We sell servo motors from our web shop to people who build and repair small machine tools, and we need one for feed axes, with a holding brake and an encoder. It has to give 6 N m at standstill, 1.74 kW at 4500 rpm and 18 N m for short peaks. With the power off it must hold at least 10 N m, because some axes hang vertically. The belt or coupling can load the shaft with 700 N across its middle and 200 N along it, either way. I want 15,000 hours from the bearings at rated speed. It works in 40 °C air with coolant flying about, so IP65 with the cables on, and there may be oil at the shaft.

It has to drop into existing machines: FF130 flange (110 j6 spigot 3.5 mm high, four 9 mm holes on a 130 mm circle) and a plain 24 k6 shaft end, 50 mm long, with an M8 thread. The room is 140 mm wide, 190 mm high over the connectors and 250 mm deep behind the flange, cables apart. Keep it under 10 kg, since one person lifts it in. The customer's inverter runs on 400 V mains (600 V link) and has a 24 V brake output. It reads a 5 V sine and cosine encoder with 2048 periods a turn and commutation tracks, plus a KTY84 temperature sensor. Their cables have M23 plugs, six-pin and seventeen-pin, and they leave in different directions from machine to machine.

We'll make 20,000 a year. They go out singly by parcel, and too many come back with dirt in the connectors. The other usual return is a dead encoder, so a fitter should be able to change it without taking the motor apart. We're a motor works. Our winding machines reach in through the bore with a 2.4 mm needle, and we don't make brakes, encoders or bearings ourselves.

The designer's answer:

I start with torque and speed. 1.74 kW at 4500 rpm is 1740/471 = 3.7 N m, so standstill and the 18 N m peak size the magnets and copper. A smaller motor behind a 3:1 gear would have to turn at 13,500 rpm, and its encoder would not see the gear's backlash. I drive the shaft directly.

The 700 N acts 25 mm in front of the flange. With bearing centres 23.5 and 161 mm behind it, the front bearing carries 700 × 186/137.5 = 947 N and the rear one 247 N.

**Torque without a shell**

The flange allows a body 126 mm across, but its corners must stay open for the mounting bolts. The body is therefore a cross with four notches. The usual layout puts the stator in an aluminium shell. In the notches there are only about 9.5 mm of iron behind the slots, and a 4 mm shell would leave 5.5. With 1.0 T in the gap, a pole carries 1.0 × 0.072 × 0.041/4 = 0.74 mWb. Half of that through 5.5 × 41 mm is 1.6 T before any current flows, which leaves little for the peak. The shell also adds a joint in the way of the heat. So the sheets are the outer wall, and a 0.2 mm skin of impregnating resin closes their edges.

The stack is 47 mm long: 82 toothed sheets of 0.5 mm M400-50A between two 3 mm end sheets of DC01. Twelve teeth carry 48 turns each of 0.9 mm wire, with a 2.8 mm lane between coils for the 2.4 mm needle. That gives 62 V per 1000 rpm, or 279 V at rated speed. Eighty turns would draw less current but need 465 V, more than the 600/√2 = 424 V that the inverter's link gives. Warm, I expect 0.95 N m an ampere, so 6 N m takes 6.3 A and 18 N m takes about 20 A with some saturation. A phase has 0.74 ohm cold and about 1.08 hot, so at standstill the copper loses 3 × 6.3² × 1.08 = 129 W. I estimate a rise of about 100 K from that, and a type test has to confirm it.

The rotor has eight poles and runs with 1 mm of air. Sixteen NdFeB magnets sit in two rows, offset by 7.5 degrees. Twelve slots and eight poles cog 24 times a turn, so this is half a period. A 0.5 mm glass band holds the magnets. At 4500 rpm each 15 g magnet pulls with 0.015 × 0.033 × 471² = 110 N, which puts about 14 MPa in the band.

**A 0.3 mm gap beside a warm shaft**

The brake is a bought permanent-magnet unit that holds 13 N m without current and releases at 24 V. Its released gap is only 0.3 mm, so which bearing locates the shaft matters. If the front one did, 97 mm of shaft would lie between it and the gap, and a shaft 50 K warmer than the body would move the gap by 97 × 12e-6 × 50 = 0.06 mm, a fifth of it. I locate the shaft at the rear, next to the brake. A steel cap clamps the 6204's outer ring, and a shim on each side of the brake's hub sets the gap.

The front 6206 floats on a wave spring of 87 N/mm. Alone in its 2 mm room, the spring would be squeezed by 2.6 mm to about 225 N. The lengths that set the room vary by up to 0.25 mm either way, which would give about 203 to 247 N. The low end exceeds the 200 N pull only while the shaft lies level. If it points down, the rotor's weight of about 24 N can tip that balance, and the clamped rear bearing then holds the shaft only once its play is taken up. That widens the brake's gap, and the brake may fail to catch a hanging axis. So a shim of 0.1 to 0.6 mm lies behind the spring, picked in each motor for 250 to 260 N. This exceeds 200 + 24 N by over a tenth; before release a hot test must show that it stays above them.

A push brings the rear bearing to 260 + 200 = 460 N at most. Its equivalent load is 0.46 × 247 + 1.46 × 460 = 785 N against a 13.5 kN rating, which gives about 18,800 hours at 4500 rpm. The front one lasts longer. With the shaft up, 260 + 24 + 200 = 484 N still gives the rear bearing about 16,500 hours.

The shaft is C45. At the grinding relief by the flange it is 23.6 mm thick and sees 700 × 25 N mm, or 14 MPa. Tripled for the notch, and with 18 N m of torque, that is about 55 MPa against some 250 for C45 in fatigue. The standard end sets its size, not strength.

**An encoder that comes off from behind**

The bought optical encoder sits in a 1:10 taper in the shaft's rear end, drawn in by one M5 screw. A rigid mount would put every hundredth of run-out into its bearings. A 0.4 mm spring-steel arm holds its body instead, stiff against turning and soft in the other directions. To change the encoder, a fitter takes off the cover's four screws, pulls the plug, frees the arm and removes the taper screw. An M6 screw in the encoder's own thread then bears on a long M5 set screw and forces the taper out. The new encoder must be zeroed with direct current in the winding and the brake released, so the fitter needs a supply. That would drop a hanging axis, so a label on the encoder cover says to prop the axis and uncouple the motor first; the instructions in the parcel, still to be written, must say so too.

**Leads, seals and castings**

Both connectors are bought M23 elbows that swivel through 270 degrees, with snap-on dust caps for the parcel. Leads run loose through open grommets and lie in bows, so that turning an elbow pulls on no crimp. The brake's and sensor's leads run over a sheet guard above the brake's armature to two sockets that reach through the rear shield. The phases have a plug on the rear coil former. The motor can therefore be opened without cutting a lead. Earth has its own screw in the brake housing, and spring pins across each joint carry it past the sealant.

Front shield, brake housing, rear shield and encoder cover are die-cast in A380, which suits 20,000 a year and their ribs and bosses. They need draft, and every bearing seat and register is turned afterwards. The stack is welded in the notches, then faced and bored, since 0.005 mm of error in each of 82 sheets would add up to 0.4 mm. Sheets, cap, guard, discs and arm are stamped. The coil formers are moulded in PPS-GF40 for the hot winding, and the slot insulation is die-cut from PET sheet; the aramid facing that it needs in this heat isn't in the model yet.

For IP65 there are sealant in the section joints, a sponge gasket under the cover, O-rings under the connectors, bonded seals under the tie screws and a lip seal on the shaft. The rubbers are FKM, silicone and ECH, because I expect castings of 100 to 112 °C. Bare metal that hot burns, so the stack's side carries a hot-surface sign, and the instructions must ask for a guard on the machine, wherever hands can reach, that lets air past.

**Closing it up**

The rear shield, with the brake's body in it, goes over the rotor at the bench. The rear bearing is pressed on with the shaft's output end on the anvil, so no press force passes through the front bearing. Stator and brake housing are stacked on the front shield; the phase plug and guard go in through the open end. A guide rod in the M8 thread holds the rotor central against the magnets' pull as it goes in. Four M6 × 165 tie screws close the motor with 11 mm of thread in the front shield. Shaft seal, encoder and cover follow.

**Against the brief**

- 6 N m, 18 N m and 1.74 kW at 4500 rpm: not shown yet. The estimated 100 K is close to class F's 105 K and omits iron loss at speed, and saturation at 18 N m is a guess. Both must be calculated and tested; if they fall short, the stack must grow.
- Holding 10 N m: 13 N m by the brake's rating, but if that is for a cold brake, its magnets at 110 °C leave about a fifth less, 10.4 N m. The maker must confirm at least 10 N m hot, or a stronger brake is needed. With the shaft down, the shimmed spring must also keep the brake's gap hot as well as cold, which is to be tested.
- Shaft loads and 15,000 hours: met by calculation for fatigue, about 18,800 hours at the rear bearing, 16,500 with the shaft up; the grease may not last. Its life halves with every 15 K above 70 °C, so both bearings need a high-temperature grease, whose life at 112 °C has to be worked out and tested.
- IP65 in 40 °C air, and oil at the shaft: to be tested.
- Flange and shaft end: met as drawn (spigot 110 × 3.5, four 9 mm holes on 130, shaft 24 × 50, M8). The stack overhangs the M8 heads by about 1.5 mm, so each bolt goes in tilted. This stays open: the buyer must be asked, and if fitters can't work so, the notches must go about 2 mm deeper, to leave the heads some play.
- Room: met, at 126.2 mm wide with the side label, about 170 high with dust caps and 223 deep, against 140, 190 and 250.
- Under 10 kg: met, 8 kg specified; my tally of the pieces is nearer 8.5, to be weighed.
- Inverter, sensor and cables: met with bought parts of those ratings. Each elbow covers 270 of 360 degrees, and the signal elbow cannot turn across the power cable when that runs rearward. Whether any machine needs more is a question for the buyer; if so, the connectors must be moved or their bases turned.
- Clean connectors on arrival: caps fitted; a parcel test is still to come.
- Encoder change: met, with the zeroing noted above, but not safe on a hanging axis until it is propped and the motor uncoupled.

The weakest spot is heat at the encoder. I estimate 109 to 119 °C there at rated load, but the encoder's order names no limit: it must ask for more than 119 °C, and the type test must settle it before release.

design.py (build123d, millimetres) builds the pieces and their assembly, and ends with product, the parts list, where each made piece names the folder of its shop programs. Its other words: bodies: what moves as one, the first standing still; joins: how the copies of a body hold; joints: a tree, each at 0 in the pose drawn; holds_by: the pair that keeps a setting, or hand, or load; stops: copies that meet at the end of a range; cables: drawn only; order: each copy with the way it comes from, and how far; show: about six seconds of the product at work; stands: false if it is held, hung or bolted down; mounted: what a wall, door or bench holds; part_of: the larger machine; in_place: wound, tied or threaded where it sits; yearly: how many are made in a year; spec: the ratings, loads, sizes and flows of such a product; drives: what moves each axis. Part 1 of 3:

FILE: design.py
"""Permanent-magnet synchronous servo motor, shaft height 63, with holding brake and optical encoder.

Pieces are built along Z, which runs from the flange face to the rear; Y is up, and X is to the right as seen from the rear.
"""
from functools import cache
from math import atan2, cos, degrees, radians, sin, tan

from build123d import *


# Body: a cross of four lobes, in five sections
HALF, LOBE, NOTCH_R, LOBE_R = 63, 39.5, 10, 5
FRONT_LEN, STACK_LEN, HOUSING_LEN, REAR_LEN, BODY_LEN = 32, 47, 72, 30, 223
HOUSING_Z = FRONT_LEN + STACK_LEN
REAR_Z = HOUSING_Z + HOUSING_LEN
COVER_Z = REAR_Z + REAR_LEN

# Die castings
DRAFT, HOUSING_DRAFT = 1, 0.6
CORE_DRAFT, HOUSING_CORE_DRAFT, PIN_DRAFT = 2, 1.6, 3
STOCK, LEAD_IN = 0.5, 0.5  # machining stock and lead-in chamfers
WALL, ROOM_R, RIB, CORED_LEAD = 3.2, 54, 3.5, 7
FRONT_WALL, FRONT_PAD, FRONT_PAD_W = 4, 52.2, 16  # four pads on the diagonals carry the front register
# Registers centre each section on the next; the front one is small enough to leave 2.8 of sealing face inside the bolts' scallops
FRONT_REGISTER_D, REGISTER_D, REGISTER_LEN, REGISTER_PLAY, REGISTER_DEPTH = 108, 112, 2.5, 0.06, 3.5
TIE_AT, TIE_LEN, TIE_HOLE, TIE_THREAD_Z, TIE_TAP = (-32, 55.5), 165, 6.6, 21, 13.5  # four M6 tie screws
TIE_POCKET_R, TIE_POCKET_DEPTH = 6, 7
TIE_SEAL = (10, 6.7, 1)  # a bonded seal under each head
# A slotted spring pin is tight on both sides of each joint: it clocks the sections and carries the earth across the sealant
DOWEL_AT, DOWEL_D, DOWEL_LEN, DOWEL_DEPTH, DOWEL_TIGHT = (-34.5, -58), 3, 8, 5.5, 0.04

# Flange: IEC 60072 FF130, spigot 110 j6
FLANGE_T, FLANGE_CORNER_D, FLANGE_EDGE = 10, 156, 1.5
BOLT_CIRCLE, BOLT_HOLE, BOLT_MOUTH, BOLT_SINK = 130, 9, 9.6, 12
SCALLOP_R, HEAD_ROOM = 8.5, 7.5  # the notches are deepened for ISO 4762 M8 mounting bolts on ISO 7092 washers
SPIGOT_D, SPIGOT_BORE, SPIGOT_H = 110, 104, 3.5
RECESS_Z, NOSE_D, NOSE_Z, SEAL_D = 6, 62, 2, 52
SEAL_Z, SEAL_W = 7.5, 5
SEAL_STOP_D, SEAL_STOP_Z = 48, SEAL_Z + SEAL_W  # the shoulder that the seal is pressed to
FRONT_HUB_R, FRONT_RIB_H, FLANGE_WEB, FLANGE_RIM, BOLT_SEAT = 36, 8, 4, 3, 7.5

# Bearings (bore, outside, width): the front one floats on a wave spring, the rear one is clamped by a cap
FRONT_BEARING, FRONT_BEARING_Z, SPRING_ROOM = (30, 62, 16), 15.5, 2  # 6206
SPRING_SHIM = (61.8, 50.2, 0.3)  # DIN 988, behind the spring: picked in each motor for 250 to 260 N
REAR_BEARING, REAR_SEAT = (20, 47, 14), 3  # 6204
JOURNAL_TIGHT, SEAT_PLAY = 0.01, 0.01  # k5 and H6
SPRING_Z = FRONT_BEARING_Z - SPRING_ROOM
REAR_BEARING_Z = REAR_Z + REAR_SEAT
FRONT_HUB_Z = FRONT_BEARING_Z + FRONT_BEARING[2] - LEAD_IN
CAP_W, CAP_T, CAP_CIRCLE, CAP_TAP, CAP_NIP = 53, 2.5, 59, 7, 0.2  # four M3; the outer ring stands proud of its hub by the nip
HUB_RING, SHAFT_RING, RING_PLAY = (23.9, 1.2), (19, 1.2), 0.1  # DIN 471: groove, thickness
# DIN 988 shims, picked to 0.05, press each circlip against its groove's far wall. The brake's hub lies between two:
# thickness taken from one to the other sets the brake's gap
GAP_SHIM_D, BEARING_SHIM_D, SHIM_T = 35, 28, 1

# Rear shield and cover
REAR_FLOOR, REAR_ROOM_R, REAR_WALL = 2.5, 55, 4.5
REAR_HUB_R, REAR_SHOULDER_D = 28.5, 41
REAR_HUB_LEN = REAR_SEAT + REAR_BEARING[2] - CAP_NIP
COVER_LEN = BODY_LEN - COVER_Z
COVER_EDGE, COVER_WING, COVER_STEP, COVER_STEP_X = 30.5, 8, 15.5, 50
COVER_FLAT, COVER_WALL = 18, 3
COVER_SCREWS, COVER_TAP = [(x, y) for x in (-55.5, 55.5) for y in (-19, 19)], 10  # M4
COVER_FOOT, COVER_BOSS, COVER_LIP = 6.6, 13, 1.3  # the cover seats on a lip and four feet, which frame the gasket
GASKET_T, GASKET_GAP, GASKET_PLAY = 3, 2, 0.15  # squeezed by a third; by 25 to 40 % at the limits of sheet and casting
COVER_CORE = (7, 15)  # hollows the rear shield under each cover screw

# Connectors: M23 x 1, size 1, on 28 square flanges; (x, z) of each
POWER_AT, SIGNAL_AT = (-13, 93.5), (16, 166.5)
PAD_Y, PAD_W = 63.5, 30
PAD_UNDER, PAD_STOCK, LEAD_HOLE, LEAD_DEPTH = 57, 0.8, 16, 8
PAD_TAP, PAD_RIB_W, PAD_RIB_Y = 5.5, 7, 53.8  # two ribs under each pad keep its M3 threads blind
SOCKET_W, SOCKET_T, SOCKET_PITCH, COLLAR_D, COLLAR_H = 28, 3.5, 22.6, 27, 11.5
POWER_R, SIGNAL_R, ELBOW_H, ELBOW_LEN, MOUTH_D = 13, 12, 28.5, 24.5, 23
ELBOW_BORE, MOUTH_END, CONTACT_Y, INSERT_Y, INSERT_LEN = 18, 42, 16, 20, 12
SWIVEL_D, SWIVEL_LEN, SWIVEL_RANGE, SWIVEL_LUG = 21, 6, 270, 10
POWER_SWIVEL, SIGNAL_SWIVEL = ([middle - SWIVEL_RANGE / 2, middle + SWIVEL_RANGE / 2] for middle in (0, 30))  # the stops keep the elbows from facing each other
LEAD_GROMMET_BORE, BUNDLE = 13, 0.5  # in the grommet the leads lie loose, at that share of their contacts' spacing
O_RING, O_RING_GROOVE = (20, 1.5), 1.15
MOUTH_RELIEF, MOUTH_RELIEF_D, CAP_BEAD = 3, 21.8, 0.4
NECK_D, THREAD_RING = 24, 1.5  # a rubber ring lies behind each mouth's thread
POWER_CAP, SIGNAL_CAP = (27.5, 30, 22), (25.5, 27.5, 19)  # diameter, rim, length
EARTH_AT, EARTH_BOSS_LEN, EARTH_TAP = (22, 53), 14, 9  # M4
EARTH_FACE = HOUSING_LEN / 2 - EARTH_BOSS_LEN
GROMMET_AT, GROMMET_HOLE, LEAD_PAIR = (22, 46.5), 6, (0.9, -0.9)  # the brake's leads pass the rear shield here
RATING_LABEL, SIDE_LABEL, LABEL_T = (47, 35), (17, 31), 0.2
HEAT_WARNING, AXIS_WARNING = (25, 25), (60, 30)

# Lead guard: a shelf over the brake's armature. Its flange holds two sockets, which reach through the rear shield into the encoder's room
GUARD_Z, GUARD_LEN, GUARD_T, GUARD_X, GUARD_Y = 143, 33, 1, (-25, 12), (42, 58)
GUARD_SCREWS, GUARD_TAP = [(-21, 54.5), (8, 54.5)], 8.5  # M3
BRAKE_JACK_AT, SENSOR_JACK_AT, JACK_CODES = (-12, 49), (-1, 49), (50, 130)  # each has its key at another angle
JACK_D, JACK_FLAT, JACK_HOLE, JACK_TAIL, JACK_LEN, JACK_DEPTH, JACK_GRIP = 8, 3.3, 9.2, 6, 12.5, 8, 7

# Stator: 12 teeth, 48 turns of 0.9 wire on each, four coils a phase in star: 62 V per 1000 rpm, 0.74 ohm.
# A 2.4 needle lays them in layers through the lane between the coils, and fills 57 % of a coil's side with copper
SHEET, END_T, END_LEAD_IN, RESIN_T = 0.5, 3, 0.3, 0.2
TEETH, BORE_D, TOOTH_W = 12, 74, 10.5
SLOT_IN, SLOT_BACK, SLOT_MOUTH, SLOT_R = 38.6, 50.3, 3, 0.8  # the back is square to each tooth
LINER_T, LINER_OVER = 0.3, 4  # the liner stands out of the core by the winding's creepage distance
STRIP_T, WEDGE_W, SEPARATOR_W = 0.5, 8.4, 12.2
FORMER_FLAT, FORMER_BORE, SADDLE_T, SADDLE_R = 51.6, 75, 1.5, 1.2  # the saddles carry the wire over the liners' edges
CHEEK_T, CHEEK_H, FORMER_H, FORMER_R = 1.5, 11, 13.5, 10
COIL_IN, COIL_OUT, NEEDLE_LANE = 39.3, SLOT_BACK - LINER_T, 2.8
CORE_Z = FRONT_LEN + END_T
CORE_LEN = STACK_LEN - 2 * END_T
SHEETS = round(CORE_LEN / SHEET)
PITCH = 360 / TEETH
LINER_LEN = CORE_LEN + 2 * LINER_OVER
WINDOW_W, WINDOW_LEN = TOOTH_W + 2 * LINER_T, LINER_LEN + 2 * SADDLE_T

# Rotor: 8 poles in two rows, offset by half a cogging period; 1 of air over the band
POLES, SKEW, CORE_D, ROTOR_D = 8, 7.5, 62, 72
MAGNET_T, MAGNET_ARC, NOSE_W = 4.5, 38, 3.5
LIGHTENING_D, LIGHTENING_R = 9, 24.5
DISC_D, DISC_T = CORE_D + 2 * MAGNET_T, 2.5
WEIGHT_HOLES, WEIGHT_D, WEIGHT_R = 16, 6, 28.5  # a brass slug bonded in one hole corrects up to 17 g mm, and a disc 88 in all

# Brake: shut without current, when it holds 13 N m; it is drawn released so that the shaft turns
BRAKE_D, BRAKE_LEN, BRAKE_BORE, BRAKE_FLANGE_T, BRAKE_CIRCLE, BRAKE_TAP = 80, 28, 42, 4, 90, 9.5
BRAKE_GAP, ARMATURE_T, LEAF_T, HUB_FLANGE_T, HUB_LEN = 0.3, 4.7, 0.5, 4, 24
BRAKE_Z = REAR_Z - REGISTER_LEN
HUB_Z = BRAKE_Z - BRAKE_LEN - BRAKE_GAP - ARMATURE_T - LEAF_T - HUB_FLANGE_T

# Shaft: end DIN 748 24 k6 x 50, centre hole DIN 332 M8
END_D, END_LEN, CENTRE_D, CENTRE_MOUTH = 24, 50, 8.4, 12.2
CENTRE_DEPTH, CENTRE_TAP = 6, 19
SEAT_D, SEAT_TIGHT, STOP_D, STOP_LEN, WAIST_D, HUB_D = 36, 0.04, 40, 3.5, 30, 25  # the core's seat is knurled
RELIEF, RELIEF_DEPTH = 2, 0.2  # for the grinding wheel, at each shoulder
KEY_W, KEY_H, KEY_LEN, KEY_DEPTH = 8, 7, 18, 4  # DIN 6885 A
KEY_TURNS = (90, 270)  # two keys face each other, so that their keyways balance
SHAFT_END, TAPER_D, TAPER_LEN, TAPER_TAP = 173, 9.25, 10, 22  # 1:10 encoder taper with M5 behind it
TAPER_PILOT, TAPER_MOUTH = 8.3, 10.4  # the taper runs out in a drilled hole, and begins with a 60 degree centre
SEAT_Z = FRONT_BEARING_Z + FRONT_BEARING[2]
STOP_Z = CORE_Z + CORE_LEN + DISC_T
KEY_Z = HUB_Z + HUB_LEN / 2
HUB_RING_Z, SHAFT_RING_Z = HUB_Z + HUB_LEN + SHIM_T, REAR_BEARING_Z + REAR_BEARING[2] + SHIM_T
SHAFT_GROOVES = [(HUB_RING_Z - RING_PLAY, *HUB_RING), (SHAFT_RING_Z - RING_PLAY, *SHAFT_RING)]

# Encoder and its torque arm
ENCODER_Z, ENCODER_D, ENCODER_LEN = 176, 56, 37
ENCODER_FLOOR, CODE_DISC_Z, BOARD_Z, BOARD_T, ENCODER_SHAFT_LEN = 13, 16, 20, 1.6, 27
FORCING_LEN = 10  # M6 in the encoder's shaft: a screw in it bears on a long M5 set screw and forces the taper out
ARM_T, ARM_BEND_R, ARM_W, ARM_BORE = 0.4, 1.6, 32, 16
ARM_BRIDGE, ARM_SPAN, ARM_STRIP, ARM_EYE = 50, 30, 1.6, 7  # each of the encoder's screws has its eye on a narrow strip that spans a window
ARM_CRANK, ARM_SCREW_AT, ARM_TIP, ARM_CIRCLE, ARM_SLOT, ARM_TAP = 31, (39, 10), 44, 42, 5, 7  # M3
WASHER_T = 0.5  # two washers hold the arm's plate off the encoder, so that it can flex both ways
ARM_Z = ENCODER_Z - WASHER_T - ARM_T
ARM_RISE = COVER_Z - ARM_Z

THREAD_PITCH = {3: 0.5, 4: 0.7, 5: 0.8, 6: 1, 8: 1.25}
TAP_DRILL = {3: 2.5, 4: 3.3, 5: 4.2, 6: 5, 8: 6.8}
CLEARANCE = {3: 3.4, 4: 4.5}
ON_BASE = (Align.CENTER, Align.CENTER, Align.MIN)


def polar(r, angle):
    return r * cos(radians(angle)), r * sin(radians(angle))


def slope(angle):
    return tan(radians(angle))


def angle_of(x, y):
    return degrees(atan2(y, x))


def turned(x, y, angle):
    return tuple(Vector(x, y).rotate(Axis.Z, angle))[:2]


def pinwheel(x, y):
    return [(x, y), (-y, x), (-x, -y), (y, -x)]


TIES = pinwheel(*TIE_AT)
FREE_CORNERS = [(x, -y) for x, y in TIES[1::2]]
BOLTS = pinwheel(*polar(BOLT_CIRCLE / 2, 45))
SCALLOPS = pinwheel(*polar(BOLT_CIRCLE / 2 - HEAD_ROOM + SCALLOP_R, 45))
BRAKE_SCREWS = pinwheel(*polar(BRAKE_CIRCLE / 2, 45))
ENCODER_SCREWS = [(0, ARM_CIRCLE / 2), (0, -ARM_CIRCLE / 2)]
ARM_SCREWS = [(u * ARM_SCREW_AT[0], v * ARM_SCREW_AT[1]) for u in (1, -1) for v in (1, -1)]
CAP_SCREWS = pinwheel(*polar(CAP_CIRCLE / 2, 45))
JACKS = [BRAKE_JACK_AT, SENSOR_JACK_AT]
SOCKET_SCREWS = pinwheel(SOCKET_PITCH / 2, SOCKET_PITCH / 2)


# ---------------------------------------------------------------- sketches and features

def level(z):
    return Plane.XY.offset(z)


def half_section(*points):
    """A closed outline of (radius, z) points, to revolve about Z."""
    with BuildSketch(Plane.XZ) as section:
        with BuildLine():
            Polyline(*points, close=True)
        make_face()
    return section.sketch


def annulus(outside, bore, z=0):
    with BuildSketch(level(z)) as ring:
        Circle(outside / 2)
        Circle(bore / 2, mode=Mode.SUBTRACT)
    return ring.sketch


def discs(d, places=((0, 0),), z=0):
    with BuildSketch(level(z)) as spots:
        with Locations(*places):
            Circle(d / 2)
    return spots.sketch


def sector(inner, outer, arc, z=0, turn=0):
    with BuildSketch(level(z)) as piece:
        with BuildLine():
            inside = CenterArc((0, 0), inner, turn - arc / 2, arc)
            outside = CenterArc((0, 0), outer, turn - arc / 2, arc)
            Line(inside @ 0, outside @ 0)
            Line(inside @ 1, outside @ 1)
        make_face()
    return piece.sketch


def body_outline(z=0, inset=0):
    with BuildSketch(level(z)) as cross:
        Rectangle(2 * (HALF - inset), 2 * (LOBE - inset))
        Rectangle(2 * (LOBE - inset), 2 * (HALF - inset))
        fillet(cross.vertices().sort_by_distance((0, 0, 0))[:4], NOTCH_R + inset)
        fillet(cross.vertices().sort_by_distance((0, 0, 0))[-8:], LOBE_R - inset)
    return cross.sketch


def flange_outline(z, inset=0):
    with BuildSketch(level(z)) as flange:
        Rectangle(2 * (HALF - inset), 2 * (HALF - inset))
        Circle(FLANGE_CORNER_D / 2 - inset, mode=Mode.INTERSECT)
        fillet(flange.vertices(), LOBE_R - inset)
    return flange.sketch


def bolt_seats(z):
    """The sunken seats of the mounting bolts' heads, inside the flange's rim"""
    with BuildSketch(level(z)) as seats:
        add(flange_outline(0, FLANGE_RIM))
        add(body_outline(), mode=Mode.SUBTRACT)
        fillet([v for v in seats.vertices() if abs(abs(v.X) + abs(v.Y) - (HALF - FLANGE_RIM + LOBE)) < 0.01], 2)
    return seats.sketch


def front_room(z):
    """The hollow of the front shield: four lobes, each with a tie screw's boss, and between them the pads that carry the register."""
    side, top, boss = LOBE - FRONT_WALL, HALF - FRONT_WALL, TIE_AT[0] + 6
    x, y = turned(FRONT_PAD, FRONT_PAD_W / 2, 45)
    tie_side = [(boss, top), (boss, 51), (-x - 2, y + 4.5), (-x, y)]
    open_side, dowel_side = [(x, y), (side, 52.5), (side, top)], [(x, y), (side, 52.5), (side - 7, top)]
    with BuildSketch(level(z)) as room:
        Polygon(*[turned(*corner, turn) for turn in (0, 90, 180, 270) for corner in (dowel_side if turn == 180 else open_side) + tie_side], align=None)
        fillet(room.vertices(), 2.5)
    return room.sketch


def housing_room(z):
    """The hollow of the brake housing: four lobes, and between them the pads that carry the registers."""
    side, top, knee = LOBE - WALL, HALF - WALL, 49
    foot = [(side - 10, knee - 11), (side, knee)]
    open_side, dowel_side = [*foot, (side, top)], [*foot, (side, top - 7.5), (side - 7.5, top)]
    with BuildSketch(level(z)) as room:
        Circle(ROOM_R)
        for turn in (0, 90, 180, 270):
            Polygon(*(dowel_side if turn == 180 else open_side), *[(-x, y) for x, y in reversed(open_side)], rotation=turn, align=None)
        fillet(room.vertices(), 3)
    return room.sketch


def wall_bosses(d, places, z):
    """Round bosses that hang from the top wall."""
    with BuildSketch(level(z)) as bosses:
        for x, y in places:
            with Locations((x, y)):
                Circle(d / 2)
                Rectangle(d, HALF - 1.5 - y, align=(Align.CENTER, Align.MIN))
        Rectangle(2 * HALF, 2 * (HALF - 1.5), mode=Mode.INTERSECT)
    return bosses.sketch


def gasket_bed(z, play=0):
    """What lies inside the cover's lip and its four feet."""
    with BuildSketch(level(z)) as bed:
        add(body_outline(inset=COVER_LIP + play))
        with Locations(*[(HALF if x > 0 else -HALF, y) for x, y in COVER_SCREWS]):
            SlotCenterToCenter(2 * (HALF - COVER_SCREWS[-1][0]), COVER_FOOT + 2 * play, mode=Mode.SUBTRACT)
    return bed.sketch


def encoder_room(z, width=2 * HALF):
    """The hollow of rear shield and cover, which keeps clear of the tie and cover screws."""
    top, side, boss = HALF - REAR_WALL, LOBE - REAR_WALL, TIE_AT[0] + TIE_POCKET_R + 4
    with BuildSketch(level(z)) as room:
        Circle(REAR_ROOM_R)
        Rectangle(2 * top, 27)
        with PolarLocations(0, 2):
            Polygon((side, 0), (side, top - 5), (side - 5, top), (boss, top), (boss, 0), align=None)
        add(discs(COVER_BOSS, COVER_SCREWS), mode=Mode.SUBTRACT)
        Rectangle(width, 2 * HALF, mode=Mode.INTERSECT)
        fillet(room.vertices(), 2.5)
    return room.sketch


def tie_pockets(z):
    with BuildSketch(level(z)) as pockets:
        with PolarLocations(0, 4):
            with Locations((TIE_AT[0] + TIE_POCKET_R, TIE_AT[1] - TIE_POCKET_R)):
                RectangleRounded(24, 24, TIE_POCKET_R, align=(Align.MAX, Align.MIN))
    return pockets.sketch


def ribs(z, inner, outer, count, start=0):
    with BuildSketch(level(z)) as spokes:
        with PolarLocations((inner + outer) / 2, count, start):
            Rectangle(outer - inner, RIB)
    return spokes.sketch


def pad_section(x, z, under, top):
    with BuildSketch(level(z)) as pad:
        with Locations((x, (under + top) / 2)):
            Rectangle(PAD_W, top - under)
    return pad.sketch


def pad_ribs(x, z):
    with BuildSketch(level(z)) as pair:
        with Locations((x, PAD_RIB_Y)), GridLocations(SOCKET_PITCH, 0, 2, 1):
            RectangleRounded(PAD_RIB_W, HALF - 1 - PAD_RIB_Y, 2.5, align=(Align.CENTER, Align.MIN))
    return pair.sketch


def drafted(sketch, length, angle, tip_radius=0):
    """A prism that narrows away from its sketch; a negative length runs toward the front."""
    way = Vector(0, 0, 1 if length > 0 else -1)
    with BuildPart() as prism:
        for face in sketch.faces():
            with BuildPart() as one:
                extrude(face, abs(length), dir=way)
                draft(one.faces().sort_by(Axis.Z)[1:-1], Plane(face.center(), z_dir=way), angle)
                if tip_radius:
                    fillet(one.faces().sort_by(Axis((0, 0, 0), way))[-1].edges(), tip_radius)
    return prism.part


def drill_depth(d, tap_depth):
    """A blind thread is drilled three pitches deeper than it is tapped."""
    return tap_depth + 3 * THREAD_PITCH[d]


def point_length(d):
    """Of a 140 degree drill."""
    return d / 2 * slope(20)


def drilled(d, depth):
    """A blind hole from z = 0 down."""
    with BuildPart() as hole:
        revolve(half_section((0, 0), (d / 2, 0), (d / 2, -depth), (0, -depth - point_length(d))), Axis.Z)
    return hole.part


def tapped(d, depth):
    """A blind tapped hole from z = 0 down."""
    with BuildPart() as hole:
        add(drilled(TAP_DRILL[d], drill_depth(d, depth)))
        extrude(discs(d), -depth)
    return hole.part


def from_rear(places, z):
    return [Location((x, y, z)) for x, y in places]


def from_front(places, z):
    return [Location((x, y, z), (180, 0, 0)) for x, y in places]


def connector_seat(x, z):
    """What is milled off for a connector: the pad's top, the lead hole and four blind M3 threads."""
    with BuildPart() as cut:
        with Locations(Location((x, PAD_Y, z), (-90, 0, 0))):
            Box(PAD_W + 4, PAD_W + 4, 2, align=ON_BASE)
            add(drilled(LEAD_HOLE, LEAD_DEPTH))
            with Locations(*SOCKET_SCREWS):
                add(tapped(3, PAD_TAP))
    return cut.part


def plain_ring(outside, bore, length, z=0, edge=0):
    with BuildPart() as ring:
        extrude(annulus(outside, bore, z), length)
        if edge:
            chamfer(ring.edges().filter_by(GeomType.CIRCLE), edge)
    return ring.part


def strip(width, length, thickness, corner):
    with BuildPart() as blank:
        with BuildSketch():
            RectangleRounded(width, length, corner)
        extrude(amount=thickness)
    return blank.part


def register_profile(face, way, d=REGISTER_D):
    """The turned path over a register and out along its joint face; way is the side on which it stands."""
    r, tip = (d - REGISTER_PLAY) / 2, face + way * REGISTER_LEN
    return [(r - LEAD_IN, tip), (r, tip - way * LEAD_IN), (r, face), (FLANGE_CORNER_D / 2, face)]


def turned_off(profile, way):
    """All that lies beyond a turned end, whose profile runs outward."""
    far = profile[0][1] + 5 * way
    return half_section((0, profile[0][1]), *profile, (profile[-1][0], far), (0, far))


def bored_out(profile):
    return half_section((0, profile[0][1]), *profile, (0, profile[-1][1]))


# ---------------------------------------------------------------- castings

FRONT_SEAT_R = (FRONT_BEARING[1] + SEAT_PLAY) / 2
REAR_SEAT_R = (REAR_BEARING[1] + SEAT_PLAY) / 2
FRONT_REGISTER = register_profile(FRONT_LEN, 1, FRONT_REGISTER_D)
SPIGOT_PROFILE = [(SPIGOT_D / 2 - LEAD_IN, -SPIGOT_H), (SPIGOT_D / 2, LEAD_IN - SPIGOT_H), (SPIGOT_D / 2, 0), (FLANGE_CORNER_D / 2 + 1, 0)]
FRONT_BORE = [(FRONT_SEAT_R + LEAD_IN, FRONT_HUB_Z), (FRONT_SEAT_R, FRONT_HUB_Z - LEAD_IN), (FRONT_SEAT_R, SPRING_Z), (SEAL_STOP_D / 2, SPRING_Z)]
SEAL_BORE = [(SEAL_D / 2 + LEAD_IN, NOSE_Z), (SEAL_D / 2, NOSE_Z + LEAD_IN), (SEAL_D / 2, SEAL_STOP_Z), (SEAL_STOP_D / 2, SEAL_STOP_Z)]
HOUSING_BORE = [(REGISTER_D / 2 + LEAD_IN, HOUSING_LEN), (REGISTER_D / 2, HOUSING_LEN - LEAD_IN), (REGISTER_D / 2, HOUSING_LEN - REGISTER_DEPTH)]
BRAKE_PILOT = [(REAR_SEAT_R + LEAD_IN, -REGISTER_LEN), (REAR_SEAT_R, LEAD_IN - REGISTER_LEN), (REAR_SEAT_R, 0), (REAR_SHOULDER_D / 2, 0)]
REAR_BORE = [(REAR_SEAT_R + LEAD_IN, REAR_HUB_LEN), (REAR_SEAT_R, REAR_HUB_LEN - LEAD_IN), (REAR_SEAT_R, REAR_SEAT), (REAR_SHOULDER_D / 2, REAR_SEAT)]
CAP_BOSS_D = 7
CAP_FACE_R = (CAP_CIRCLE + CAP_BOSS_D) / 2 + STOCK


def face_recess():
    """The ring-shaped hollow between the spigot and the nose round the shaft."""
    outer, nose, tip = SPIGOT_BORE / 2, NOSE_D / 2, -SPIGOT_H - STOCK
    with BuildSketch(Plane.XZ) as recess:
        Polygon((0, tip), (outer, tip), (outer - 0.6, RECESS_Z), (nose + 2, RECESS_Z), (nose, NOSE_Z), (0, NOSE_Z), align=None)
        fillet(recess.vertices().group_by(Axis.Y)[-1], 1.5)
        fillet(recess.vertices().sort_by_distance((nose, NOSE_Z, 0))[0], 1)
    return recess.sketch


@cache
def front_casting():
    joint, tip = FRONT_LEN + STOCK, FRONT_LEN + REGISTER_LEN + STOCK
    with BuildPart() as casting:
        add(drafted(flange_outline(FLANGE_EDGE), FLANGE_T - FLANGE_EDGE, DRAFT, FLANGE_EDGE))
        add(drafted(flange_outline(FLANGE_EDGE), -FLANGE_EDGE - STOCK, 35))
        add(drafted(body_outline(FLANGE_EDGE), joint - FLANGE_EDGE, DRAFT))
        add(drafted(discs(SPIGOT_D + 3 * STOCK, z=-STOCK), -SPIGOT_H, PIN_DRAFT))
        add(drafted(discs(FRONT_REGISTER_D + 3 * STOCK, z=joint), REGISTER_LEN, PIN_DRAFT))
        add(drafted(bolt_seats(FLANGE_T), BOLT_SEAT - FLANGE_T, PIN_DRAFT), mode=Mode.SUBTRACT)
        add(drafted(discs(2 * SCALLOP_R, SCALLOPS, BOLT_SEAT), tip - BOLT_SEAT, -DRAFT), mode=Mode.SUBTRACT)
        # room for the coil ends, with a raised floor, the bearing hub and eight ribs
        add(drafted(front_room(tip), FLANGE_WEB - tip, CORE_DRAFT, 1), mode=Mode.SUBTRACT)
        add(drafted(discs(SPIGOT_D, z=FLANGE_WEB), FLANGE_T - FLANGE_WEB, 2 * PIN_DRAFT))
        add(drafted(discs(2 * FRONT_HUB_R, z=FLANGE_T), FRONT_HUB_Z + STOCK - FLANGE_T, CORE_DRAFT))
        add(drafted(ribs(FLANGE_WEB, FRONT_HUB_R - 2, HALF - 2, 4), FLANGE_T + FRONT_RIB_H - FLANGE_WEB, CORE_DRAFT))
        add(drafted(ribs(FLANGE_T, FRONT_HUB_R - 2, ROOM_R + 2, 4, 45), FRONT_RIB_H, PIN_DRAFT))
        revolve(face_recess(), Axis.Z, mode=Mode.SUBTRACT)
        # cored holes
        add(drafted(discs(FRONT_BEARING[1] - STOCK, z=FRONT_HUB_Z + STOCK), SPRING_Z - FRONT_HUB_Z, CORE_DRAFT), mode=Mode.SUBTRACT)
        add(drafted(discs(SEAL_D - STOCK, z=NOSE_Z), SEAL_STOP_Z - STOCK - NOSE_Z, PIN_DRAFT), mode=Mode.SUBTRACT)
        add(drafted(discs(SEAL_STOP_D - STOCK, z=SEAL_Z), SPRING_Z + STOCK - SEAL_Z, PIN_DRAFT), mode=Mode.SUBTRACT)
        add(drafted(discs(BOLT_MOUTH, BOLTS, -STOCK), BOLT_SEAT + STOCK, PIN_DRAFT), mode=Mode.SUBTRACT)
        add(drafted(discs(TIE_HOLE + 1, TIES, joint), TIE_THREAD_Z - joint, PIN_DRAFT), mode=Mode.SUBTRACT)
        add(drafted(discs(TAP_DRILL[6] - 0.3, TIES, TIE_THREAD_Z), -drill_depth(6, TIE_TAP), 2.5), mode=Mode.SUBTRACT)
    return casting.part


def make_front_shield():
    with BuildPart() as shield:
        add(front_casting())
        revolve(turned_off(SPIGOT_PROFILE, -1), Axis.Z, mode=Mode.SUBTRACT)
        revolve(turned_off(FRONT_REGISTER, 1), Axis.Z, mode=Mode.SUBTRACT)
        revolve(bored_out(FRONT_BORE + SEAL_BORE[::-1]), Axis.Z, mode=Mode.SUBTRACT)
        extrude(discs(2 * FRONT_HUB_R, z=FRONT_HUB_Z), 1, mode=Mode.SUBTRACT)
        with Locations(*from_front(BOLTS, 0)):
            CounterSinkHole(BOLT_HOLE / 2, BOLT_SINK / 2, FLANGE_T + 1, 90)
        with Locations(*from_rear(TIES, TIE_THREAD_Z)):
            add(tapped(6, TIE_TAP), mode=Mode.SUBTRACT)
        with Locations(*from_rear([DOWEL_AT], FRONT_LEN)):
            add(drilled(DOWEL_D, DOWEL_DEPTH), mode=Mode.SUBTRACT)
    return shield.part


@cache
def housing_casting():
    tip, middle, end = -REGISTER_LEN - STOCK, HOUSING_LEN / 2, HOUSING_LEN + STOCK
    pad_end = POWER_AT[1] - HOUSING_Z + PAD_W / 2
    guard = GUARD_Z - HOUSING_Z
    with BuildPart() as casting:
        add(drafted(body_outline(-STOCK), end + STOCK, HOUSING_DRAFT))
        add(drafted(discs(REGISTER_D + 3 * STOCK, z=-STOCK), -REGISTER_LEN, PIN_DRAFT))
        add(drafted(pad_section(POWER_AT[0], -STOCK, HALF - 2, PAD_Y + PAD_STOCK), pad_end + STOCK, DRAFT))
        # two cores meet in the middle; the tie screws and leads run in their lobes
        add(drafted(housing_room(tip), middle - tip, HOUSING_CORE_DRAFT), mode=Mode.SUBTRACT)
        add(drafted(housing_room(HOUSING_LEN - tip), tip - middle, HOUSING_CORE_DRAFT), mode=Mode.SUBTRACT)
        # metal for the connector's threads, the earth screw and the lead guard
        add(drafted(pad_section(POWER_AT[0], middle, PAD_UNDER, HALF - 1), -middle - STOCK, HOUSING_CORE_DRAFT))
        add(drafted(pad_ribs(POWER_AT[0], middle), STOCK - middle, HOUSING_CORE_DRAFT))
        add(drafted(wall_bosses(9, [EARTH_AT], middle), -EARTH_BOSS_LEN, PIN_DRAFT))
        add(drafted(wall_bosses(8.5, GUARD_SCREWS, middle), guard - middle, HOUSING_CORE_DRAFT))
        add(drafted(discs(TAP_DRILL[4] - 0.3, [EARTH_AT], EARTH_FACE), CORED_LEAD, PIN_DRAFT), mode=Mode.SUBTRACT)
    return casting.part


def make_brake_housing():
    with BuildPart() as housing:
        add(housing_casting())
        revolve(turned_off(register_profile(0, -1), -1), Axis.Z, mode=Mode.SUBTRACT)
        split(bisect_by=level(HOUSING_LEN), keep=Keep.BOTTOM)
        revolve(bored_out(HOUSING_BORE), Axis.Z, mode=Mode.SUBTRACT)
        add(connector_seat(POWER_AT[0], POWER_AT[1] - HOUSING_Z), mode=Mode.SUBTRACT)
        with Locations(*from_front([EARTH_AT], EARTH_FACE)):
            add(tapped(4, EARTH_TAP), mode=Mode.SUBTRACT)
        with Locations(*from_rear(GUARD_SCREWS, GUARD_Z - HOUSING_Z)):
            add(tapped(3, GUARD_TAP), mode=Mode.SUBTRACT)
        with Locations(*from_front([DOWEL_AT], 0)):
            add(drilled(DOWEL_D, DOWEL_DEPTH), mode=Mode.SUBTRACT)
        with Locations(*from_rear([DOWEL_AT], HOUSING_LEN)):
            add(drilled(DOWEL_D, REGISTER_DEPTH), mode=Mode.SUBTRACT)
    return housing.part


@cache
def rear_casting():
    tip, end, pocket, hub = -REGISTER_LEN - STOCK, REAR_LEN + STOCK, REAR_LEN - TIE_POCKET_DEPTH, REAR_HUB_LEN + STOCK
    # a web joins the pad's outer rib to the corner beside it
    with BuildSketch(level(REAR_FLOOR)) as web:
        with Locations((SIGNAL_AT[0] + SOCKET_PITCH / 2, PAD_RIB_Y + 1)):
            Rectangle(PAD_RIB_W, 5, align=(Align.MIN, Align.MIN))
    with BuildPart() as casting:
        add(drafted(body_outline(-STOCK), end + STOCK, DRAFT))
        add(drafted(discs(REGISTER_D + 3 * STOCK, z=-STOCK), -REGISTER_LEN, PIN_DRAFT))
        add(drafted(pad_section(SIGNAL_AT[0], -STOCK, HALF - 2, PAD_Y + PAD_STOCK), end + STOCK, DRAFT))
        add(drafted(tie_pockets(end), pocket - end, CORE_DRAFT), mode=Mode.SUBTRACT)
        # encoder room, with the bearing hub and ribbed bosses for its cap, the brake and the torque arm
        add(drafted(encoder_room(end), REAR_FLOOR - end, CORE_DRAFT, 1), mode=Mode.SUBTRACT)
        add(drafted(discs(2 * REAR_HUB_R, z=REAR_FLOOR), hub - REAR_FLOOR, CORE_DRAFT))
        add(drafted(discs(CAP_BOSS_D + 2 * STOCK, CAP_SCREWS, REAR_FLOOR), hub - REAR_FLOOR, CORE_DRAFT))
        add(drafted(discs(10, BRAKE_SCREWS, REAR_FLOOR), 9.5, PIN_DRAFT))
        add(drafted(ribs(REAR_FLOOR, REAR_HUB_R - 2, REAR_ROOM_R + 2, 4, 45), 8, PIN_DRAFT))
        add(drafted(discs(9, ARM_SCREWS, REAR_FLOOR), end - REAR_FLOOR, CORE_DRAFT))
        for screw in ARM_SCREWS[:2]:
            add(drafted(ribs(REAR_FLOOR, REAR_HUB_R - 2, HALF - 2, 2, angle_of(*screw)), 12, PIN_DRAFT))
        add(drafted(pad_ribs(SIGNAL_AT[0], REAR_FLOOR), REAR_LEN - STOCK - REAR_FLOOR, CORE_DRAFT))
        add(drafted(web.sketch, REAR_LEN - STOCK - REAR_FLOOR, CORE_DRAFT))
        # cored holes
        add(drafted(discs(REAR_BEARING[1] - STOCK, z=tip), REGISTER_LEN, 5), mode=Mode.SUBTRACT)
        add(drafted(discs(REAR_BEARING[1] - STOCK, z=hub), REAR_SEAT + STOCK - hub, CORE_DRAFT), mode=Mode.SUBTRACT)
        add(drafted(discs(REAR_SHOULDER_D - STOCK, z=REAR_SEAT + STOCK), -REAR_SEAT - 2 * STOCK, 5), mode=Mode.SUBTRACT)
        add(drafted(discs(TIE_HOLE + 1.4, TIES, -STOCK), pocket + STOCK, CORE_DRAFT), mode=Mode.SUBTRACT)
        add(drafted(discs(8, FREE_CORNERS, end), REAR_FLOOR - end, CORE_DRAFT), mode=Mode.SUBTRACT)
        add(drafted(discs(COVER_CORE[0], COVER_SCREWS, tip), COVER_CORE[1] - tip, PIN_DRAFT), mode=Mode.SUBTRACT)
        add(drafted(discs(TAP_DRILL[4] - 0.3, COVER_SCREWS, end), -COVER_TAP + 1, PIN_DRAFT), mode=Mode.SUBTRACT)
        add(drafted(discs(TAP_DRILL[4] - 0.3, BRAKE_SCREWS, tip), CORED_LEAD, PIN_DRAFT), mode=Mode.SUBTRACT)
    return casting.part


def make_rear_shield():
    with BuildPart() as shield:
        add(rear_casting())
        revolve(turned_off(register_profile(0, -1), -1), Axis.Z, mode=Mode.SUBTRACT)
        split(bisect_by=level(REAR_LEN), keep=Keep.BOTTOM)
        revolve(bored_out(BRAKE_PILOT + REAR_BORE[::-1]), Axis.Z, mode=Mode.SUBTRACT)
        extrude(discs(2 * CAP_FACE_R, z=REAR_HUB_LEN), 1, mode=Mode.SUBTRACT)
        extrude(discs(TIE_HOLE, TIES), REAR_LEN, mode=Mode.SUBTRACT)
        for d, places in ((GROMMET_HOLE, [GROMMET_AT]), (JACK_HOLE, JACKS)):
            extrude(discs(d, places, -REGISTER_LEN), REGISTER_LEN + REAR_FLOOR, mode=Mode.SUBTRACT)
        add(connector_seat(SIGNAL_AT[0], SIGNAL_AT[1] - REAR_Z), mode=Mode.SUBTRACT)
        with Locations(*from_front(BRAKE_SCREWS, -REGISTER_LEN)):
            add(tapped(4, BRAKE_TAP), mode=Mode.SUBTRACT)
        with Locations(*from_front([DOWEL_AT], 0)):
            add(drilled(DOWEL_D, DOWEL_DEPTH), mode=Mode.SUBTRACT)
        with Locations(*from_rear(COVER_SCREWS, REAR_LEN)):
            add(tapped(4, COVER_TAP), mode=Mode.SUBTRACT)
        with Locations(*from_rear(ARM_SCREWS, REAR_LEN)):
            add(tapped(3, ARM_TAP), mode=Mode.SUBTRACT)
        with Locations(*from_rear(CAP_SCREWS, REAR_HUB_LEN)):
            add(tapped(3, CAP_TAP), mode=Mode.SUBTRACT)
    return shield.part


def make_bearing_cap():
    """It clamps the rear bearing's outer ring to its shoulder, so that the ring neither floats nor creeps in the warm casting."""
    with BuildPart() as cap:
        with BuildSketch():
            RectangleRounded(CAP_W, CAP_W, 5)
            Circle(REAR_SHOULDER_D / 2, mode=Mode.SUBTRACT)
            add(discs(CLEARANCE[3], CAP_SCREWS), mode=Mode.SUBTRACT)
        extrude(amount=CAP_T)
    return cap.part


def cover_dome(outline, angle, inset, radius):
    """A drafted prism under the cover's roof, which is flat in the middle and slopes to top and bottom."""
    ridge, eave, reach = COVER_LEN - inset, 2 * COVER_EDGE - COVER_LEN - inset, 2 * HALF - COVER_FLAT
    with BuildPart() as dome:
        add(drafted(outline, COVER_LEN + 1, angle))
        with BuildSketch(Plane.YZ):
            Polygon((reach, -1), (reach, eave), (COVER_FLAT, ridge), (-COVER_FLAT, ridge), (-reach, eave), (-reach, -1), align=None)
        extrude(amount=HALF, both=True, mode=Mode.INTERSECT)
        fillet([e for e in dome.edges() if e.bounding_box().min.Z > COVER_STEP], radius)
    return dome.part


def cover_bay(left, right, half_height, corner):
    with BuildSketch(level(-STOCK)) as bay:
        with Locations((left, 0)):
            RectangleRounded(right - left, 2 * half_height, corner, align=(Align.MIN, Align.CENTER))
    return bay.sketch


@cache
def cover_casting():
    inside = LOBE - REAR_WALL
    with BuildSketch(level(-STOCK)) as step:
        flank = [(0, LOBE + 7), (2 - LOBE, LOBE + 7), (-LOBE - 4, LOBE + 0.5), (-COVER_STEP_X, LOBE - 1)]
        Polygon(*flank, *[(x, -y) for x, y in reversed(flank)], align=None)
        fillet(step.vertices(), 2.5)
    with BuildPart() as casting:
        # two low wings, a step on one of them, and the tall middle band
        add(drafted(body_outline(-STOCK, 0.1), COVER_WING + STOCK, CORE_DRAFT, 1.5))
        add(drafted(step.sketch, COVER_STEP + STOCK, CORE_DRAFT, 1.5))
        add(cover_dome(cover_bay(-LOBE, LOBE, HALF, LOBE_R), DRAFT, 0, 3))
        # the gasket's bed, and rooms for the encoder, the harness and the torque arm
        add(drafted(gasket_bed(-STOCK), GASKET_GAP + STOCK, PIN_DRAFT), mode=Mode.SUBTRACT)
        add(cover_dome(encoder_room(-STOCK, 2 * inside), HOUSING_CORE_DRAFT, COVER_WALL, 1), mode=Mode.SUBTRACT)
        add(drafted(cover_bay(COVER_WALL - COVER_STEP_X, 0, inside - 1, 12), COVER_STEP + STOCK - COVER_WALL, PIN_DRAFT, 1), mode=Mode.SUBTRACT)
        add(drafted(cover_bay(-ARM_TIP - 2, ARM_TIP + 2, inside, 14), COVER_WING + STOCK - COVER_WALL, PIN_DRAFT, 1), mode=Mode.SUBTRACT)
        add(drafted(discs(9, TIES[::2], -STOCK), COVER_EDGE - COVER_WALL, CORE_DRAFT), mode=Mode.SUBTRACT)
        add(drafted(discs(CLEARANCE[4] - 0.3, COVER_SCREWS, -STOCK), COVER_WING + STOCK, PIN_DRAFT), mode=Mode.SUBTRACT)
    return casting.part


def make_encoder_cover():
    with BuildPart() as cover:
        add(cover_casting())
        split(bisect_by=level(0), keep=Keep.TOP)
        extrude(discs(CLEARANCE[4], COVER_SCREWS), COVER_WING, mode=Mode.SUBTRACT)
    return cover.part


def make_cover_gasket():
    with BuildPart() as gasket:
        with BuildSketch():
            add(gasket_bed(0, GASKET_PLAY))
            add(tie_pockets(0), mode=Mode.SUBTRACT)
            add(encoder_room(0), mode=Mode.SUBTRACT)
        extrude(amount=GASKET_T)
    return gasket.part


def make_rating_label():
    return strip(*RATING_LABEL, LABEL_T, 2)


def make_side_label():
    return strip(*SIDE_LABEL, LABEL_T, 1)


def make_heat_warning():
    return strip(*HEAT_WARNING, LABEL_T, 2)


def make_axis_warning():
    """On the encoder cover's flat roof, where a fitter sees it before he opens the cover."""
    return strip(*AXIS_WARNING, LABEL_T, 2)


# ---------------------------------------------------------------- stator

def slot_corners(inset=0):
    """Half of the slot that lies along X, between two parallel-sided teeth: at the tooth's tip, at its root, and in the middle of the back."""
    near, back, flank, lean = SLOT_IN + inset, SLOT_BACK - inset, TOOTH_W / 2 + inset, cos(radians(PITCH / 2))
    return [(near, near * slope(PITCH / 2) - flank / lean), turned(back, -flank, PITCH / 2), (back / lean, 0)]


def slot_outline(inset=0):
    half = slot_corners(inset)
    with BuildSketch() as slot:
        Polygon(*[(x, -y) for x, y in half[:-1]], *reversed(half), align=None)
        fillet(slot.vertices(), SLOT_R - inset)
    return slot.sketch


def open_slots():
    """All slots, each with its mouth toward the bore."""
    with BuildSketch() as slots:
        with PolarLocations(0, TEETH):
            add(slot_outline())
        with PolarLocations(SLOT_IN - 1, TEETH):
            Rectangle(4, SLOT_MOUTH)
    return slots.sketch


def make_stator_lamination():
    with BuildPart() as sheet:
        with BuildSketch():
            add(body_outline(inset=RESIN_T))
            Circle(BORE_D / 2, mode=Mode.SUBTRACT)
            add(open_slots(), mode=Mode.SUBTRACT)
            add(discs(TIE_HOLE, TIES), mode=Mode.SUBTRACT)
        extrude(amount=SHEET)
    return sheet.part


def end_lamination(register_d, joint):
    """A thick sheet at an end of the pack. Its joint face (0 or END_T), register and pin hole are cut in the welded pack, true to the teeth's bore."""
    with BuildPart() as sheet:
        with BuildSketch():
            add(body_outline(inset=RESIN_T))
            Circle(register_d / 2, mode=Mode.SUBTRACT)
            add(discs(TIE_HOLE, TIES), mode=Mode.SUBTRACT)
            add(discs(DOWEL_D, [DOWEL_AT]), mode=Mode.SUBTRACT)
        extrude(amount=END_T)
        chamfer(sheet.edges().filter_by_position(Axis.Z, joint, joint).sort_by(SortBy.LENGTH)[-1], END_LEAD_IN)
    return sheet.part


def make_front_end_lamination():
    return end_lamination(FRONT_REGISTER_D, 0)


def make_rear_end_lamination():
    return end_lamination(REGISTER_D, END_T)


def make_resin_skin():
    """The impregnating resin closes the sheets' edges, which are the motor's outer wall, against water. Joint faces and registers are masked."""
    with BuildPart() as skin:
        extrude(body_outline(), STACK_LEN)
        extrude(body_outline(inset=RESIN_T), STACK_LEN, mode=Mode.SUBTRACT)
    return skin.part


def twelve_flats(apothem, corner, z=0):
    with BuildSketch(level(z)) as flats:
        RegularPolygon(apothem, TEETH, major_radius=False)
        fillet(flats.vertices(), corner)
    return flats.sketch


def former_collar():
    """The wall round the coils' ends, which parts them from the castings."""
    with BuildPart() as collar:
        add(drafted(twelve_flats(FORMER_FLAT, FORMER_R, LINER_OVER), FORMER_H - LINER_OVER, CORE_DRAFT))
        add(drafted(twelve_flats(COIL_OUT, SLOT_R - LINER_T, LINER_OVER), FORMER_H - LINER_OVER, -DRAFT / 2), mode=Mode.SUBTRACT)
    return collar.part


def make_coil_former():
    # its foot has the sheets' slots and takes the liners' ends; each tooth is cored out under its saddle
    with BuildSketch(level(LINER_OVER)) as foot:
        add(twelve_flats(FORMER_FLAT, FORMER_R))
        Circle(FORMER_BORE / 2, mode=Mode.SUBTRACT)
        add(open_slots(), mode=Mode.SUBTRACT)
        with PolarLocations((COIL_IN + COIL_OUT) / 2, TEETH, PITCH / 2):
            RectangleRounded(COIL_OUT - COIL_IN, TOOTH_W - 2 * SADDLE_T, 1, mode=Mode.SUBTRACT)
    # saddle and collar overhang the liners' edges, and a cheek keeps the coil off the bore
    with BuildPart() as saddle:
        with BuildSketch(Plane.YZ.offset(COIL_IN - CHEEK_T / 2)) as crown:
            with Locations((0, LINER_OVER)):
                Rectangle(WINDOW_W, SADDLE_T, align=(Align.CENTER, Align.MIN))
            fillet(crown.vertices().group_by(Axis.Y)[-1], SADDLE_R)
        extrude(amount=COIL_OUT - COIL_IN + CHEEK_T)
        with BuildSketch(level(LINER_OVER)):
            with Locations((COIL_IN - CHEEK_T / 2, 0)):
                Rectangle(CHEEK_T, WINDOW_W)
        extrude(amount=CHEEK_H - LINER_OVER, taper=DRAFT)
    with BuildPart() as former:
        add(drafted(foot.sketch, -LINER_OVER, DRAFT / 2))
        add(former_collar())
        with PolarLocations(0, TEETH, PITCH / 2):
            add(saddle.part)
    return former.part


def make_slot_liner():
    with BuildPart() as liner:
        with BuildSketch():
            add(slot_outline())
            add(slot_outline(LINER_T), mode=Mode.SUBTRACT)
            with Locations((SLOT_IN, 0)):
                Rectangle(2, SLOT_MOUTH, mode=Mode.SUBTRACT)
        extrude(amount=LINER_LEN / 2, both=True)
    return liner.part


def make_slot_wedge():
    return strip(LINER_LEN, WEDGE_W, STRIP_T, 1)


def make_phase_separator():
    return strip(SEPARATOR_W, LINER_LEN + 6, STRIP_T, 1)

def coil_build(r):
    """How thick the winding lies at that radius: it leaves the needle its lane."""
    return r * slope(PITCH / 2) - NEEDLE_LANE / 2 / cos(radians(PITCH / 2)) - WINDOW_W / 2


def make_coil():
    # all turns as one body
    with BuildPart() as coil:
        for r in (COIL_IN, COIL_OUT):
            with BuildSketch(Plane.YZ.offset(r)):
                RectangleRounded(WINDOW_W + 2 * coil_build(r), WINDOW_LEN + 2 * coil_build(r), SADDLE_R + coil_build(r))
        loft()
        with BuildSketch(Plane.YZ):
            RectangleRounded(WINDOW_W, WINDOW_LEN, SADDLE_R)
        extrude(amount=2 * COIL_OUT, mode=Mode.SUBTRACT)
        fillet(coil.faces().sort_by(Axis.X)[-1].inner_wires()[0].edges(), SLOT_R - LINER_T)
    return coil.part


SENSOR_W, SENSOR_LEN, SENSOR_T, SLEEVE_T, SLEEVE_OVER = 3.5, 10, 2, 0.6, 8


def make_temperature_sensor():
    return strip(SENSOR_W, SENSOR_LEN, SENSOR_T, 1)


def make_sensor_sleeve():
    """The second barrier between the winding and the signal circuit: shut at one end, and lapped over the sensor's leads at the other."""
    with BuildPart() as sleeve:
        with Locations((0, -SENSOR_LEN / 2 - SLEEVE_T, SENSOR_T / 2)):
            Box(SENSOR_W + 2 * SLEEVE_T, SENSOR_LEN + SLEEVE_T + SLEEVE_OVER, SENSOR_T + 2 * SLEEVE_T, align=(Align.CENTER, Align.MIN, Align.CENTER))
        fillet(sleeve.edges().filter_by(Axis.Y), SLEEVE_T)
        with Locations((0, -SENSOR_LEN / 2)):
            Box(SENSOR_W, SENSOR_LEN + SLEEVE_OVER, SENSOR_T, align=(Align.CENTER, Align.MIN, Align.MIN), mode=Mode.SUBTRACT)
    return sleeve.part


# ---------------------------------------------------------------- rotor

def shaft_steps(steps, way):
    """(radius, z) along steps of (diameter, z where it starts, z where it ends), each with its lead-in."""
    return [point for d, start, end in steps for point in ((d / 2 - LEAD_IN, start), (d / 2, start + way * LEAD_IN), (d / 2, end))]


FRONT_STEPS = [(END_D + JOURNAL_TIGHT, -END_LEN, 0), (FRONT_BEARING[0] + JOURNAL_TIGHT, 0, SEAT_Z), (SEAT_D + SEAT_TIGHT, SEAT_Z, STOP_Z),
               (STOP_D, STOP_Z, STOP_Z + STOP_LEN / 2)]
REAR_STEPS = [(REAR_BEARING[0] + JOURNAL_TIGHT, SHAFT_END, REAR_BEARING_Z), (HUB_D + JOURNAL_TIGHT, REAR_BEARING_Z, HUB_Z - SHIM_T),
              (WAIST_D, HUB_Z - SHIM_T, STOP_Z + STOP_LEN), (STOP_D, STOP_Z + STOP_LEN, STOP_Z + STOP_LEN / 2)]
GROUND_STEPS = FRONT_STEPS[:2] + REAR_STEPS[:2]
KEY_SEATS = [Rot(0, 0, turn) * Pos(HUB_D / 2 - KEY_DEPTH, 0, KEY_Z) * Rot(0, 90, 0) for turn in KEY_TURNS]
TAPER = [(TAPER_D / 2, SHAFT_END), (TAPER_D / 2 - TAPER_LEN / 20, SHAFT_END - TAPER_LEN)]


def make_shaft():
    with BuildPart() as shaft:
        revolve(bored_out(shaft_steps(FRONT_STEPS, 1)[:-1] + shaft_steps(REAR_STEPS, -1)[-2::-1]), Axis.Z)
        for d, start, end in GROUND_STEPS:
            extrude(annulus(d + 1, d - 2 * RELIEF_DEPTH, end), RELIEF if start > end else -RELIEF, mode=Mode.SUBTRACT)
        for z, d, thickness in SHAFT_GROOVES:
            extrude(annulus(WAIST_D, d, z), thickness + RING_PLAY, mode=Mode.SUBTRACT)
        with Locations(*KEY_SEATS):
            add(make_key(), mode=Mode.SUBTRACT)
        with Locations(*from_front([(0, 0)], -END_LEN)):
            add(tapped(8, CENTRE_TAP), mode=Mode.SUBTRACT)
            add(drilled(CENTRE_D, CENTRE_DEPTH), mode=Mode.SUBTRACT)
        revolve(half_section((0, -END_LEN), (CENTRE_MOUTH / 2, -END_LEN), (0, CENTRE_MOUTH / 2 / slope(30) - END_LEN)), Axis.Z, mode=Mode.SUBTRACT)
        with Locations((0, 0, SHAFT_END)):
            add(tapped(5, TAPER_TAP), mode=Mode.SUBTRACT)
            add(drilled(TAPER_PILOT, TAPER_LEN + RELIEF), mode=Mode.SUBTRACT)
        revolve(bored_out(TAPER), Axis.Z, mode=Mode.SUBTRACT)
        revolve(half_section((0, SHAFT_END), (TAPER_MOUTH / 2, SHAFT_END), (0, SHAFT_END - TAPER_MOUTH / 2 / slope(30))), Axis.Z, mode=Mode.SUBTRACT)
    return shaft.part


def make_rotor_lamination():
    with BuildPart() as sheet:
        with BuildSketch():
            Circle(CORE_D / 2)
            # noses space the magnets
            with PolarLocations(CORE_D / 2, POLES, 180 / POLES):
                RectangleRounded(2, NOSE_W, 0.5)
            with PolarLocations(LIGHTENING_R, POLES):
                Circle(LIGHTENING_D / 2, mode=Mode.SUBTRACT)
            Circle(SEAT_D / 2, mode=Mode.SUBTRACT)
        extrude(amount=SHEET)
    return sheet.part


def make_balance_disc():
    """Non-magnetic stainless steel, which keeps half of its grip on the seat at 100 K; the band covers its rim."""
    with BuildPart() as disc:
        with BuildSketch():
            add(annulus(DISC_D, SEAT_D))
            with PolarLocations(WEIGHT_R, WEIGHT_HOLES):
                Circle(WEIGHT_D / 2, mode=Mode.SUBTRACT)
        extrude(amount=DISC_T)
    return disc.part


def make_magnet():
    with BuildPart() as magnet:
        extrude(sector(CORE_D / 2, CORE_D / 2 + MAGNET_T, MAGNET_ARC), CORE_LEN / 2, dir=(0, 0, 1))
    return magnet.part


def make_rotor_band():
    return plain_ring(ROTOR_D, DISC_D, CORE_LEN + 2 * DISC_T)


def make_key():
    with BuildPart() as key:
        with BuildSketch():
            SlotOverall(KEY_LEN, KEY_W)
        extrude(amount=KEY_H)
    return key.part


# ---------------------------------------------------------------- bearings, rings and seals

FRONT_RACE, REAR_RACE = (40, 46, 9.5), (28.6, 33.5, 7.9)  # the inner ring's shoulder, the balls' circle and the ball


def inner_ring(bearing, race):
    (bore, _, width), (shoulder, circle, ball) = bearing, race
    with BuildPart() as ring:
        add(plain_ring(shoulder, bore, width, edge=0.3))
        with Locations((0, 0, width / 2)):
            Torus(circle / 2, ball / 2 + 0.04, mode=Mode.SUBTRACT)
    return ring.part


def outer_ring(bearing, race):
    # with its seals, and the row of balls as one bead that runs in the inner ring's groove
    (_, outside, width), (shoulder, circle, ball) = bearing, race
    with BuildPart() as ring:
        add(plain_ring(outside, shoulder + 0.6, width, edge=0.3))
        with Locations((0, 0, width / 2)):
            Torus(circle / 2, ball / 2)
    return ring.part


def make_front_inner_ring():
    return inner_ring(FRONT_BEARING, FRONT_RACE)


def make_front_outer_ring():
    return outer_ring(FRONT_BEARING, FRONT_RACE)


def make_rear_inner_ring():
    return inner_ring(REAR_BEARING, REAR_RACE)


def make_rear_outer_ring():
    return outer_ring(REAR_BEARING, REAR_RACE)


def make_wave_spring():
    """Two nested turns of three waves, 87 N a millimetre. It is soft, so that its force changes little with the lengths that set its room."""
    thickness = 2 * 0.55
    # it is 4.6 high when free, and is drawn as one ring, 0.3 higher than the room that its shim leaves
    swing = (SPRING_ROOM - SPRING_SHIM[2] + 0.3 - thickness) / 2
    with BuildPart() as spring:
        rims = [Edge.make_spline([(*polar(r, a), swing * cos(radians(3 * a)) - thickness / 2) for a in range(0, 360, 10)], periodic=True) for r in (25, 30.5)]
        extrude(Face.make_surface_from_curves(*rims), thickness, dir=(0, 0, 1))
    return spring.part


def circlip(groove, thickness, width):
    """It seats on the groove's diameter and tapers toward its two eyes."""
    r, free = groove / 2, groove / 2 + 0.75 * width
    eyes = [polar(free, 180 + side * 70 * width / r) for side in (-1, 1)]
    with BuildPart() as ring:
        with BuildSketch():
            with Locations((width / 4, 0)):
                Circle(free)
            Circle(r, mode=Mode.SUBTRACT)
            with Locations((-r, 0)):
                Rectangle(r, 2 * abs(eyes[0][1]), mode=Mode.SUBTRACT)
            with Locations(*eyes):
                Circle(0.7 * width)
                Circle(1, mode=Mode.SUBTRACT)
        extrude(amount=thickness)
    return ring.part


def make_hub_ring():
    return circlip(*HUB_RING, 3)


def make_shaft_ring():
    return circlip(*SHAFT_RING, 2.6)


def make_gap_shim():
    return plain_ring(GAP_SHIM_D, HUB_D + 0.1, SHIM_T)


def make_bearing_shim():
    return plain_ring(BEARING_SHIM_D, REAR_BEARING[0] + 0.1, SHIM_T)


def make_spring_shim():
    return plain_ring(*SPRING_SHIM)


def make_tie_seal():
    # its rubber lip is drawn squeezed flat, as one with the steel ring
    return plain_ring(*TIE_SEAL)


def make_shaft_seal():
    """Its open side and garter spring face the driven machine's oil."""
    outer, lip = SEAL_D / 2 + 0.15, FRONT_BEARING[0] / 2 - 0.15
    with BuildPart() as seal:
        revolve(half_section((outer, 0), (outer, SEAL_W), (lip + 1, SEAL_W), (lip, 2.4), (lip + 0.5, 1.8), (lip + 2, 1.8),
                             (lip + 2.5, SEAL_W - 1.3), (outer - 2, SEAL_W - 1.3), (outer - 1.5, 0)), Axis.Z)
    return seal.part


def make_seal_spring():
    with BuildPart() as garter:
        with Locations((0, 0, 2.4)):
            Torus(FRONT_BEARING[0] / 2 + 2.7, 0.7)
    return garter.part


def make_o_ring():
    with BuildPart() as ring:
        Torus(sum(O_RING) / 2, O_RING[1] / 2)
    return ring.part


def make_grommet():
    """It grips the brake's two leads in the rear shield's floor."""
    neck, grip = GROMMET_HOLE / 2 + 0.15, REGISTER_LEN + REAR_FLOOR
    with BuildPart() as grommet:
        revolve(bored_out([(neck + 1.5, -1), (neck + 1.5, 0), (neck, 0), (neck, grip), (neck + 0.5, grip), (neck - 0.5, grip + 1.5)]), Axis.Z)
        extrude(discs(BRAKE_LEAD_D, [(x, 0) for x in LEAD_PAIR]), 2 * grip, both=True, mode=Mode.SUBTRACT)
    return grommet.part


# ---------------------------------------------------------------- brake (z = 0 on its mounting face, and on the hub's shoulder)

POLE_OUT, POLE_IN = BRAKE_D - 10, BRAKE_BORE + 10  # the coil's room between the two poles
SHUNT_GAP = 0.3  # round the inner pole's plate: the coil turns the magnet's flux across it, away from the armature
OUTLET_R, OUTLET_Z = BRAKE_D / 2 + 3, -BRAKE_LEN / 2
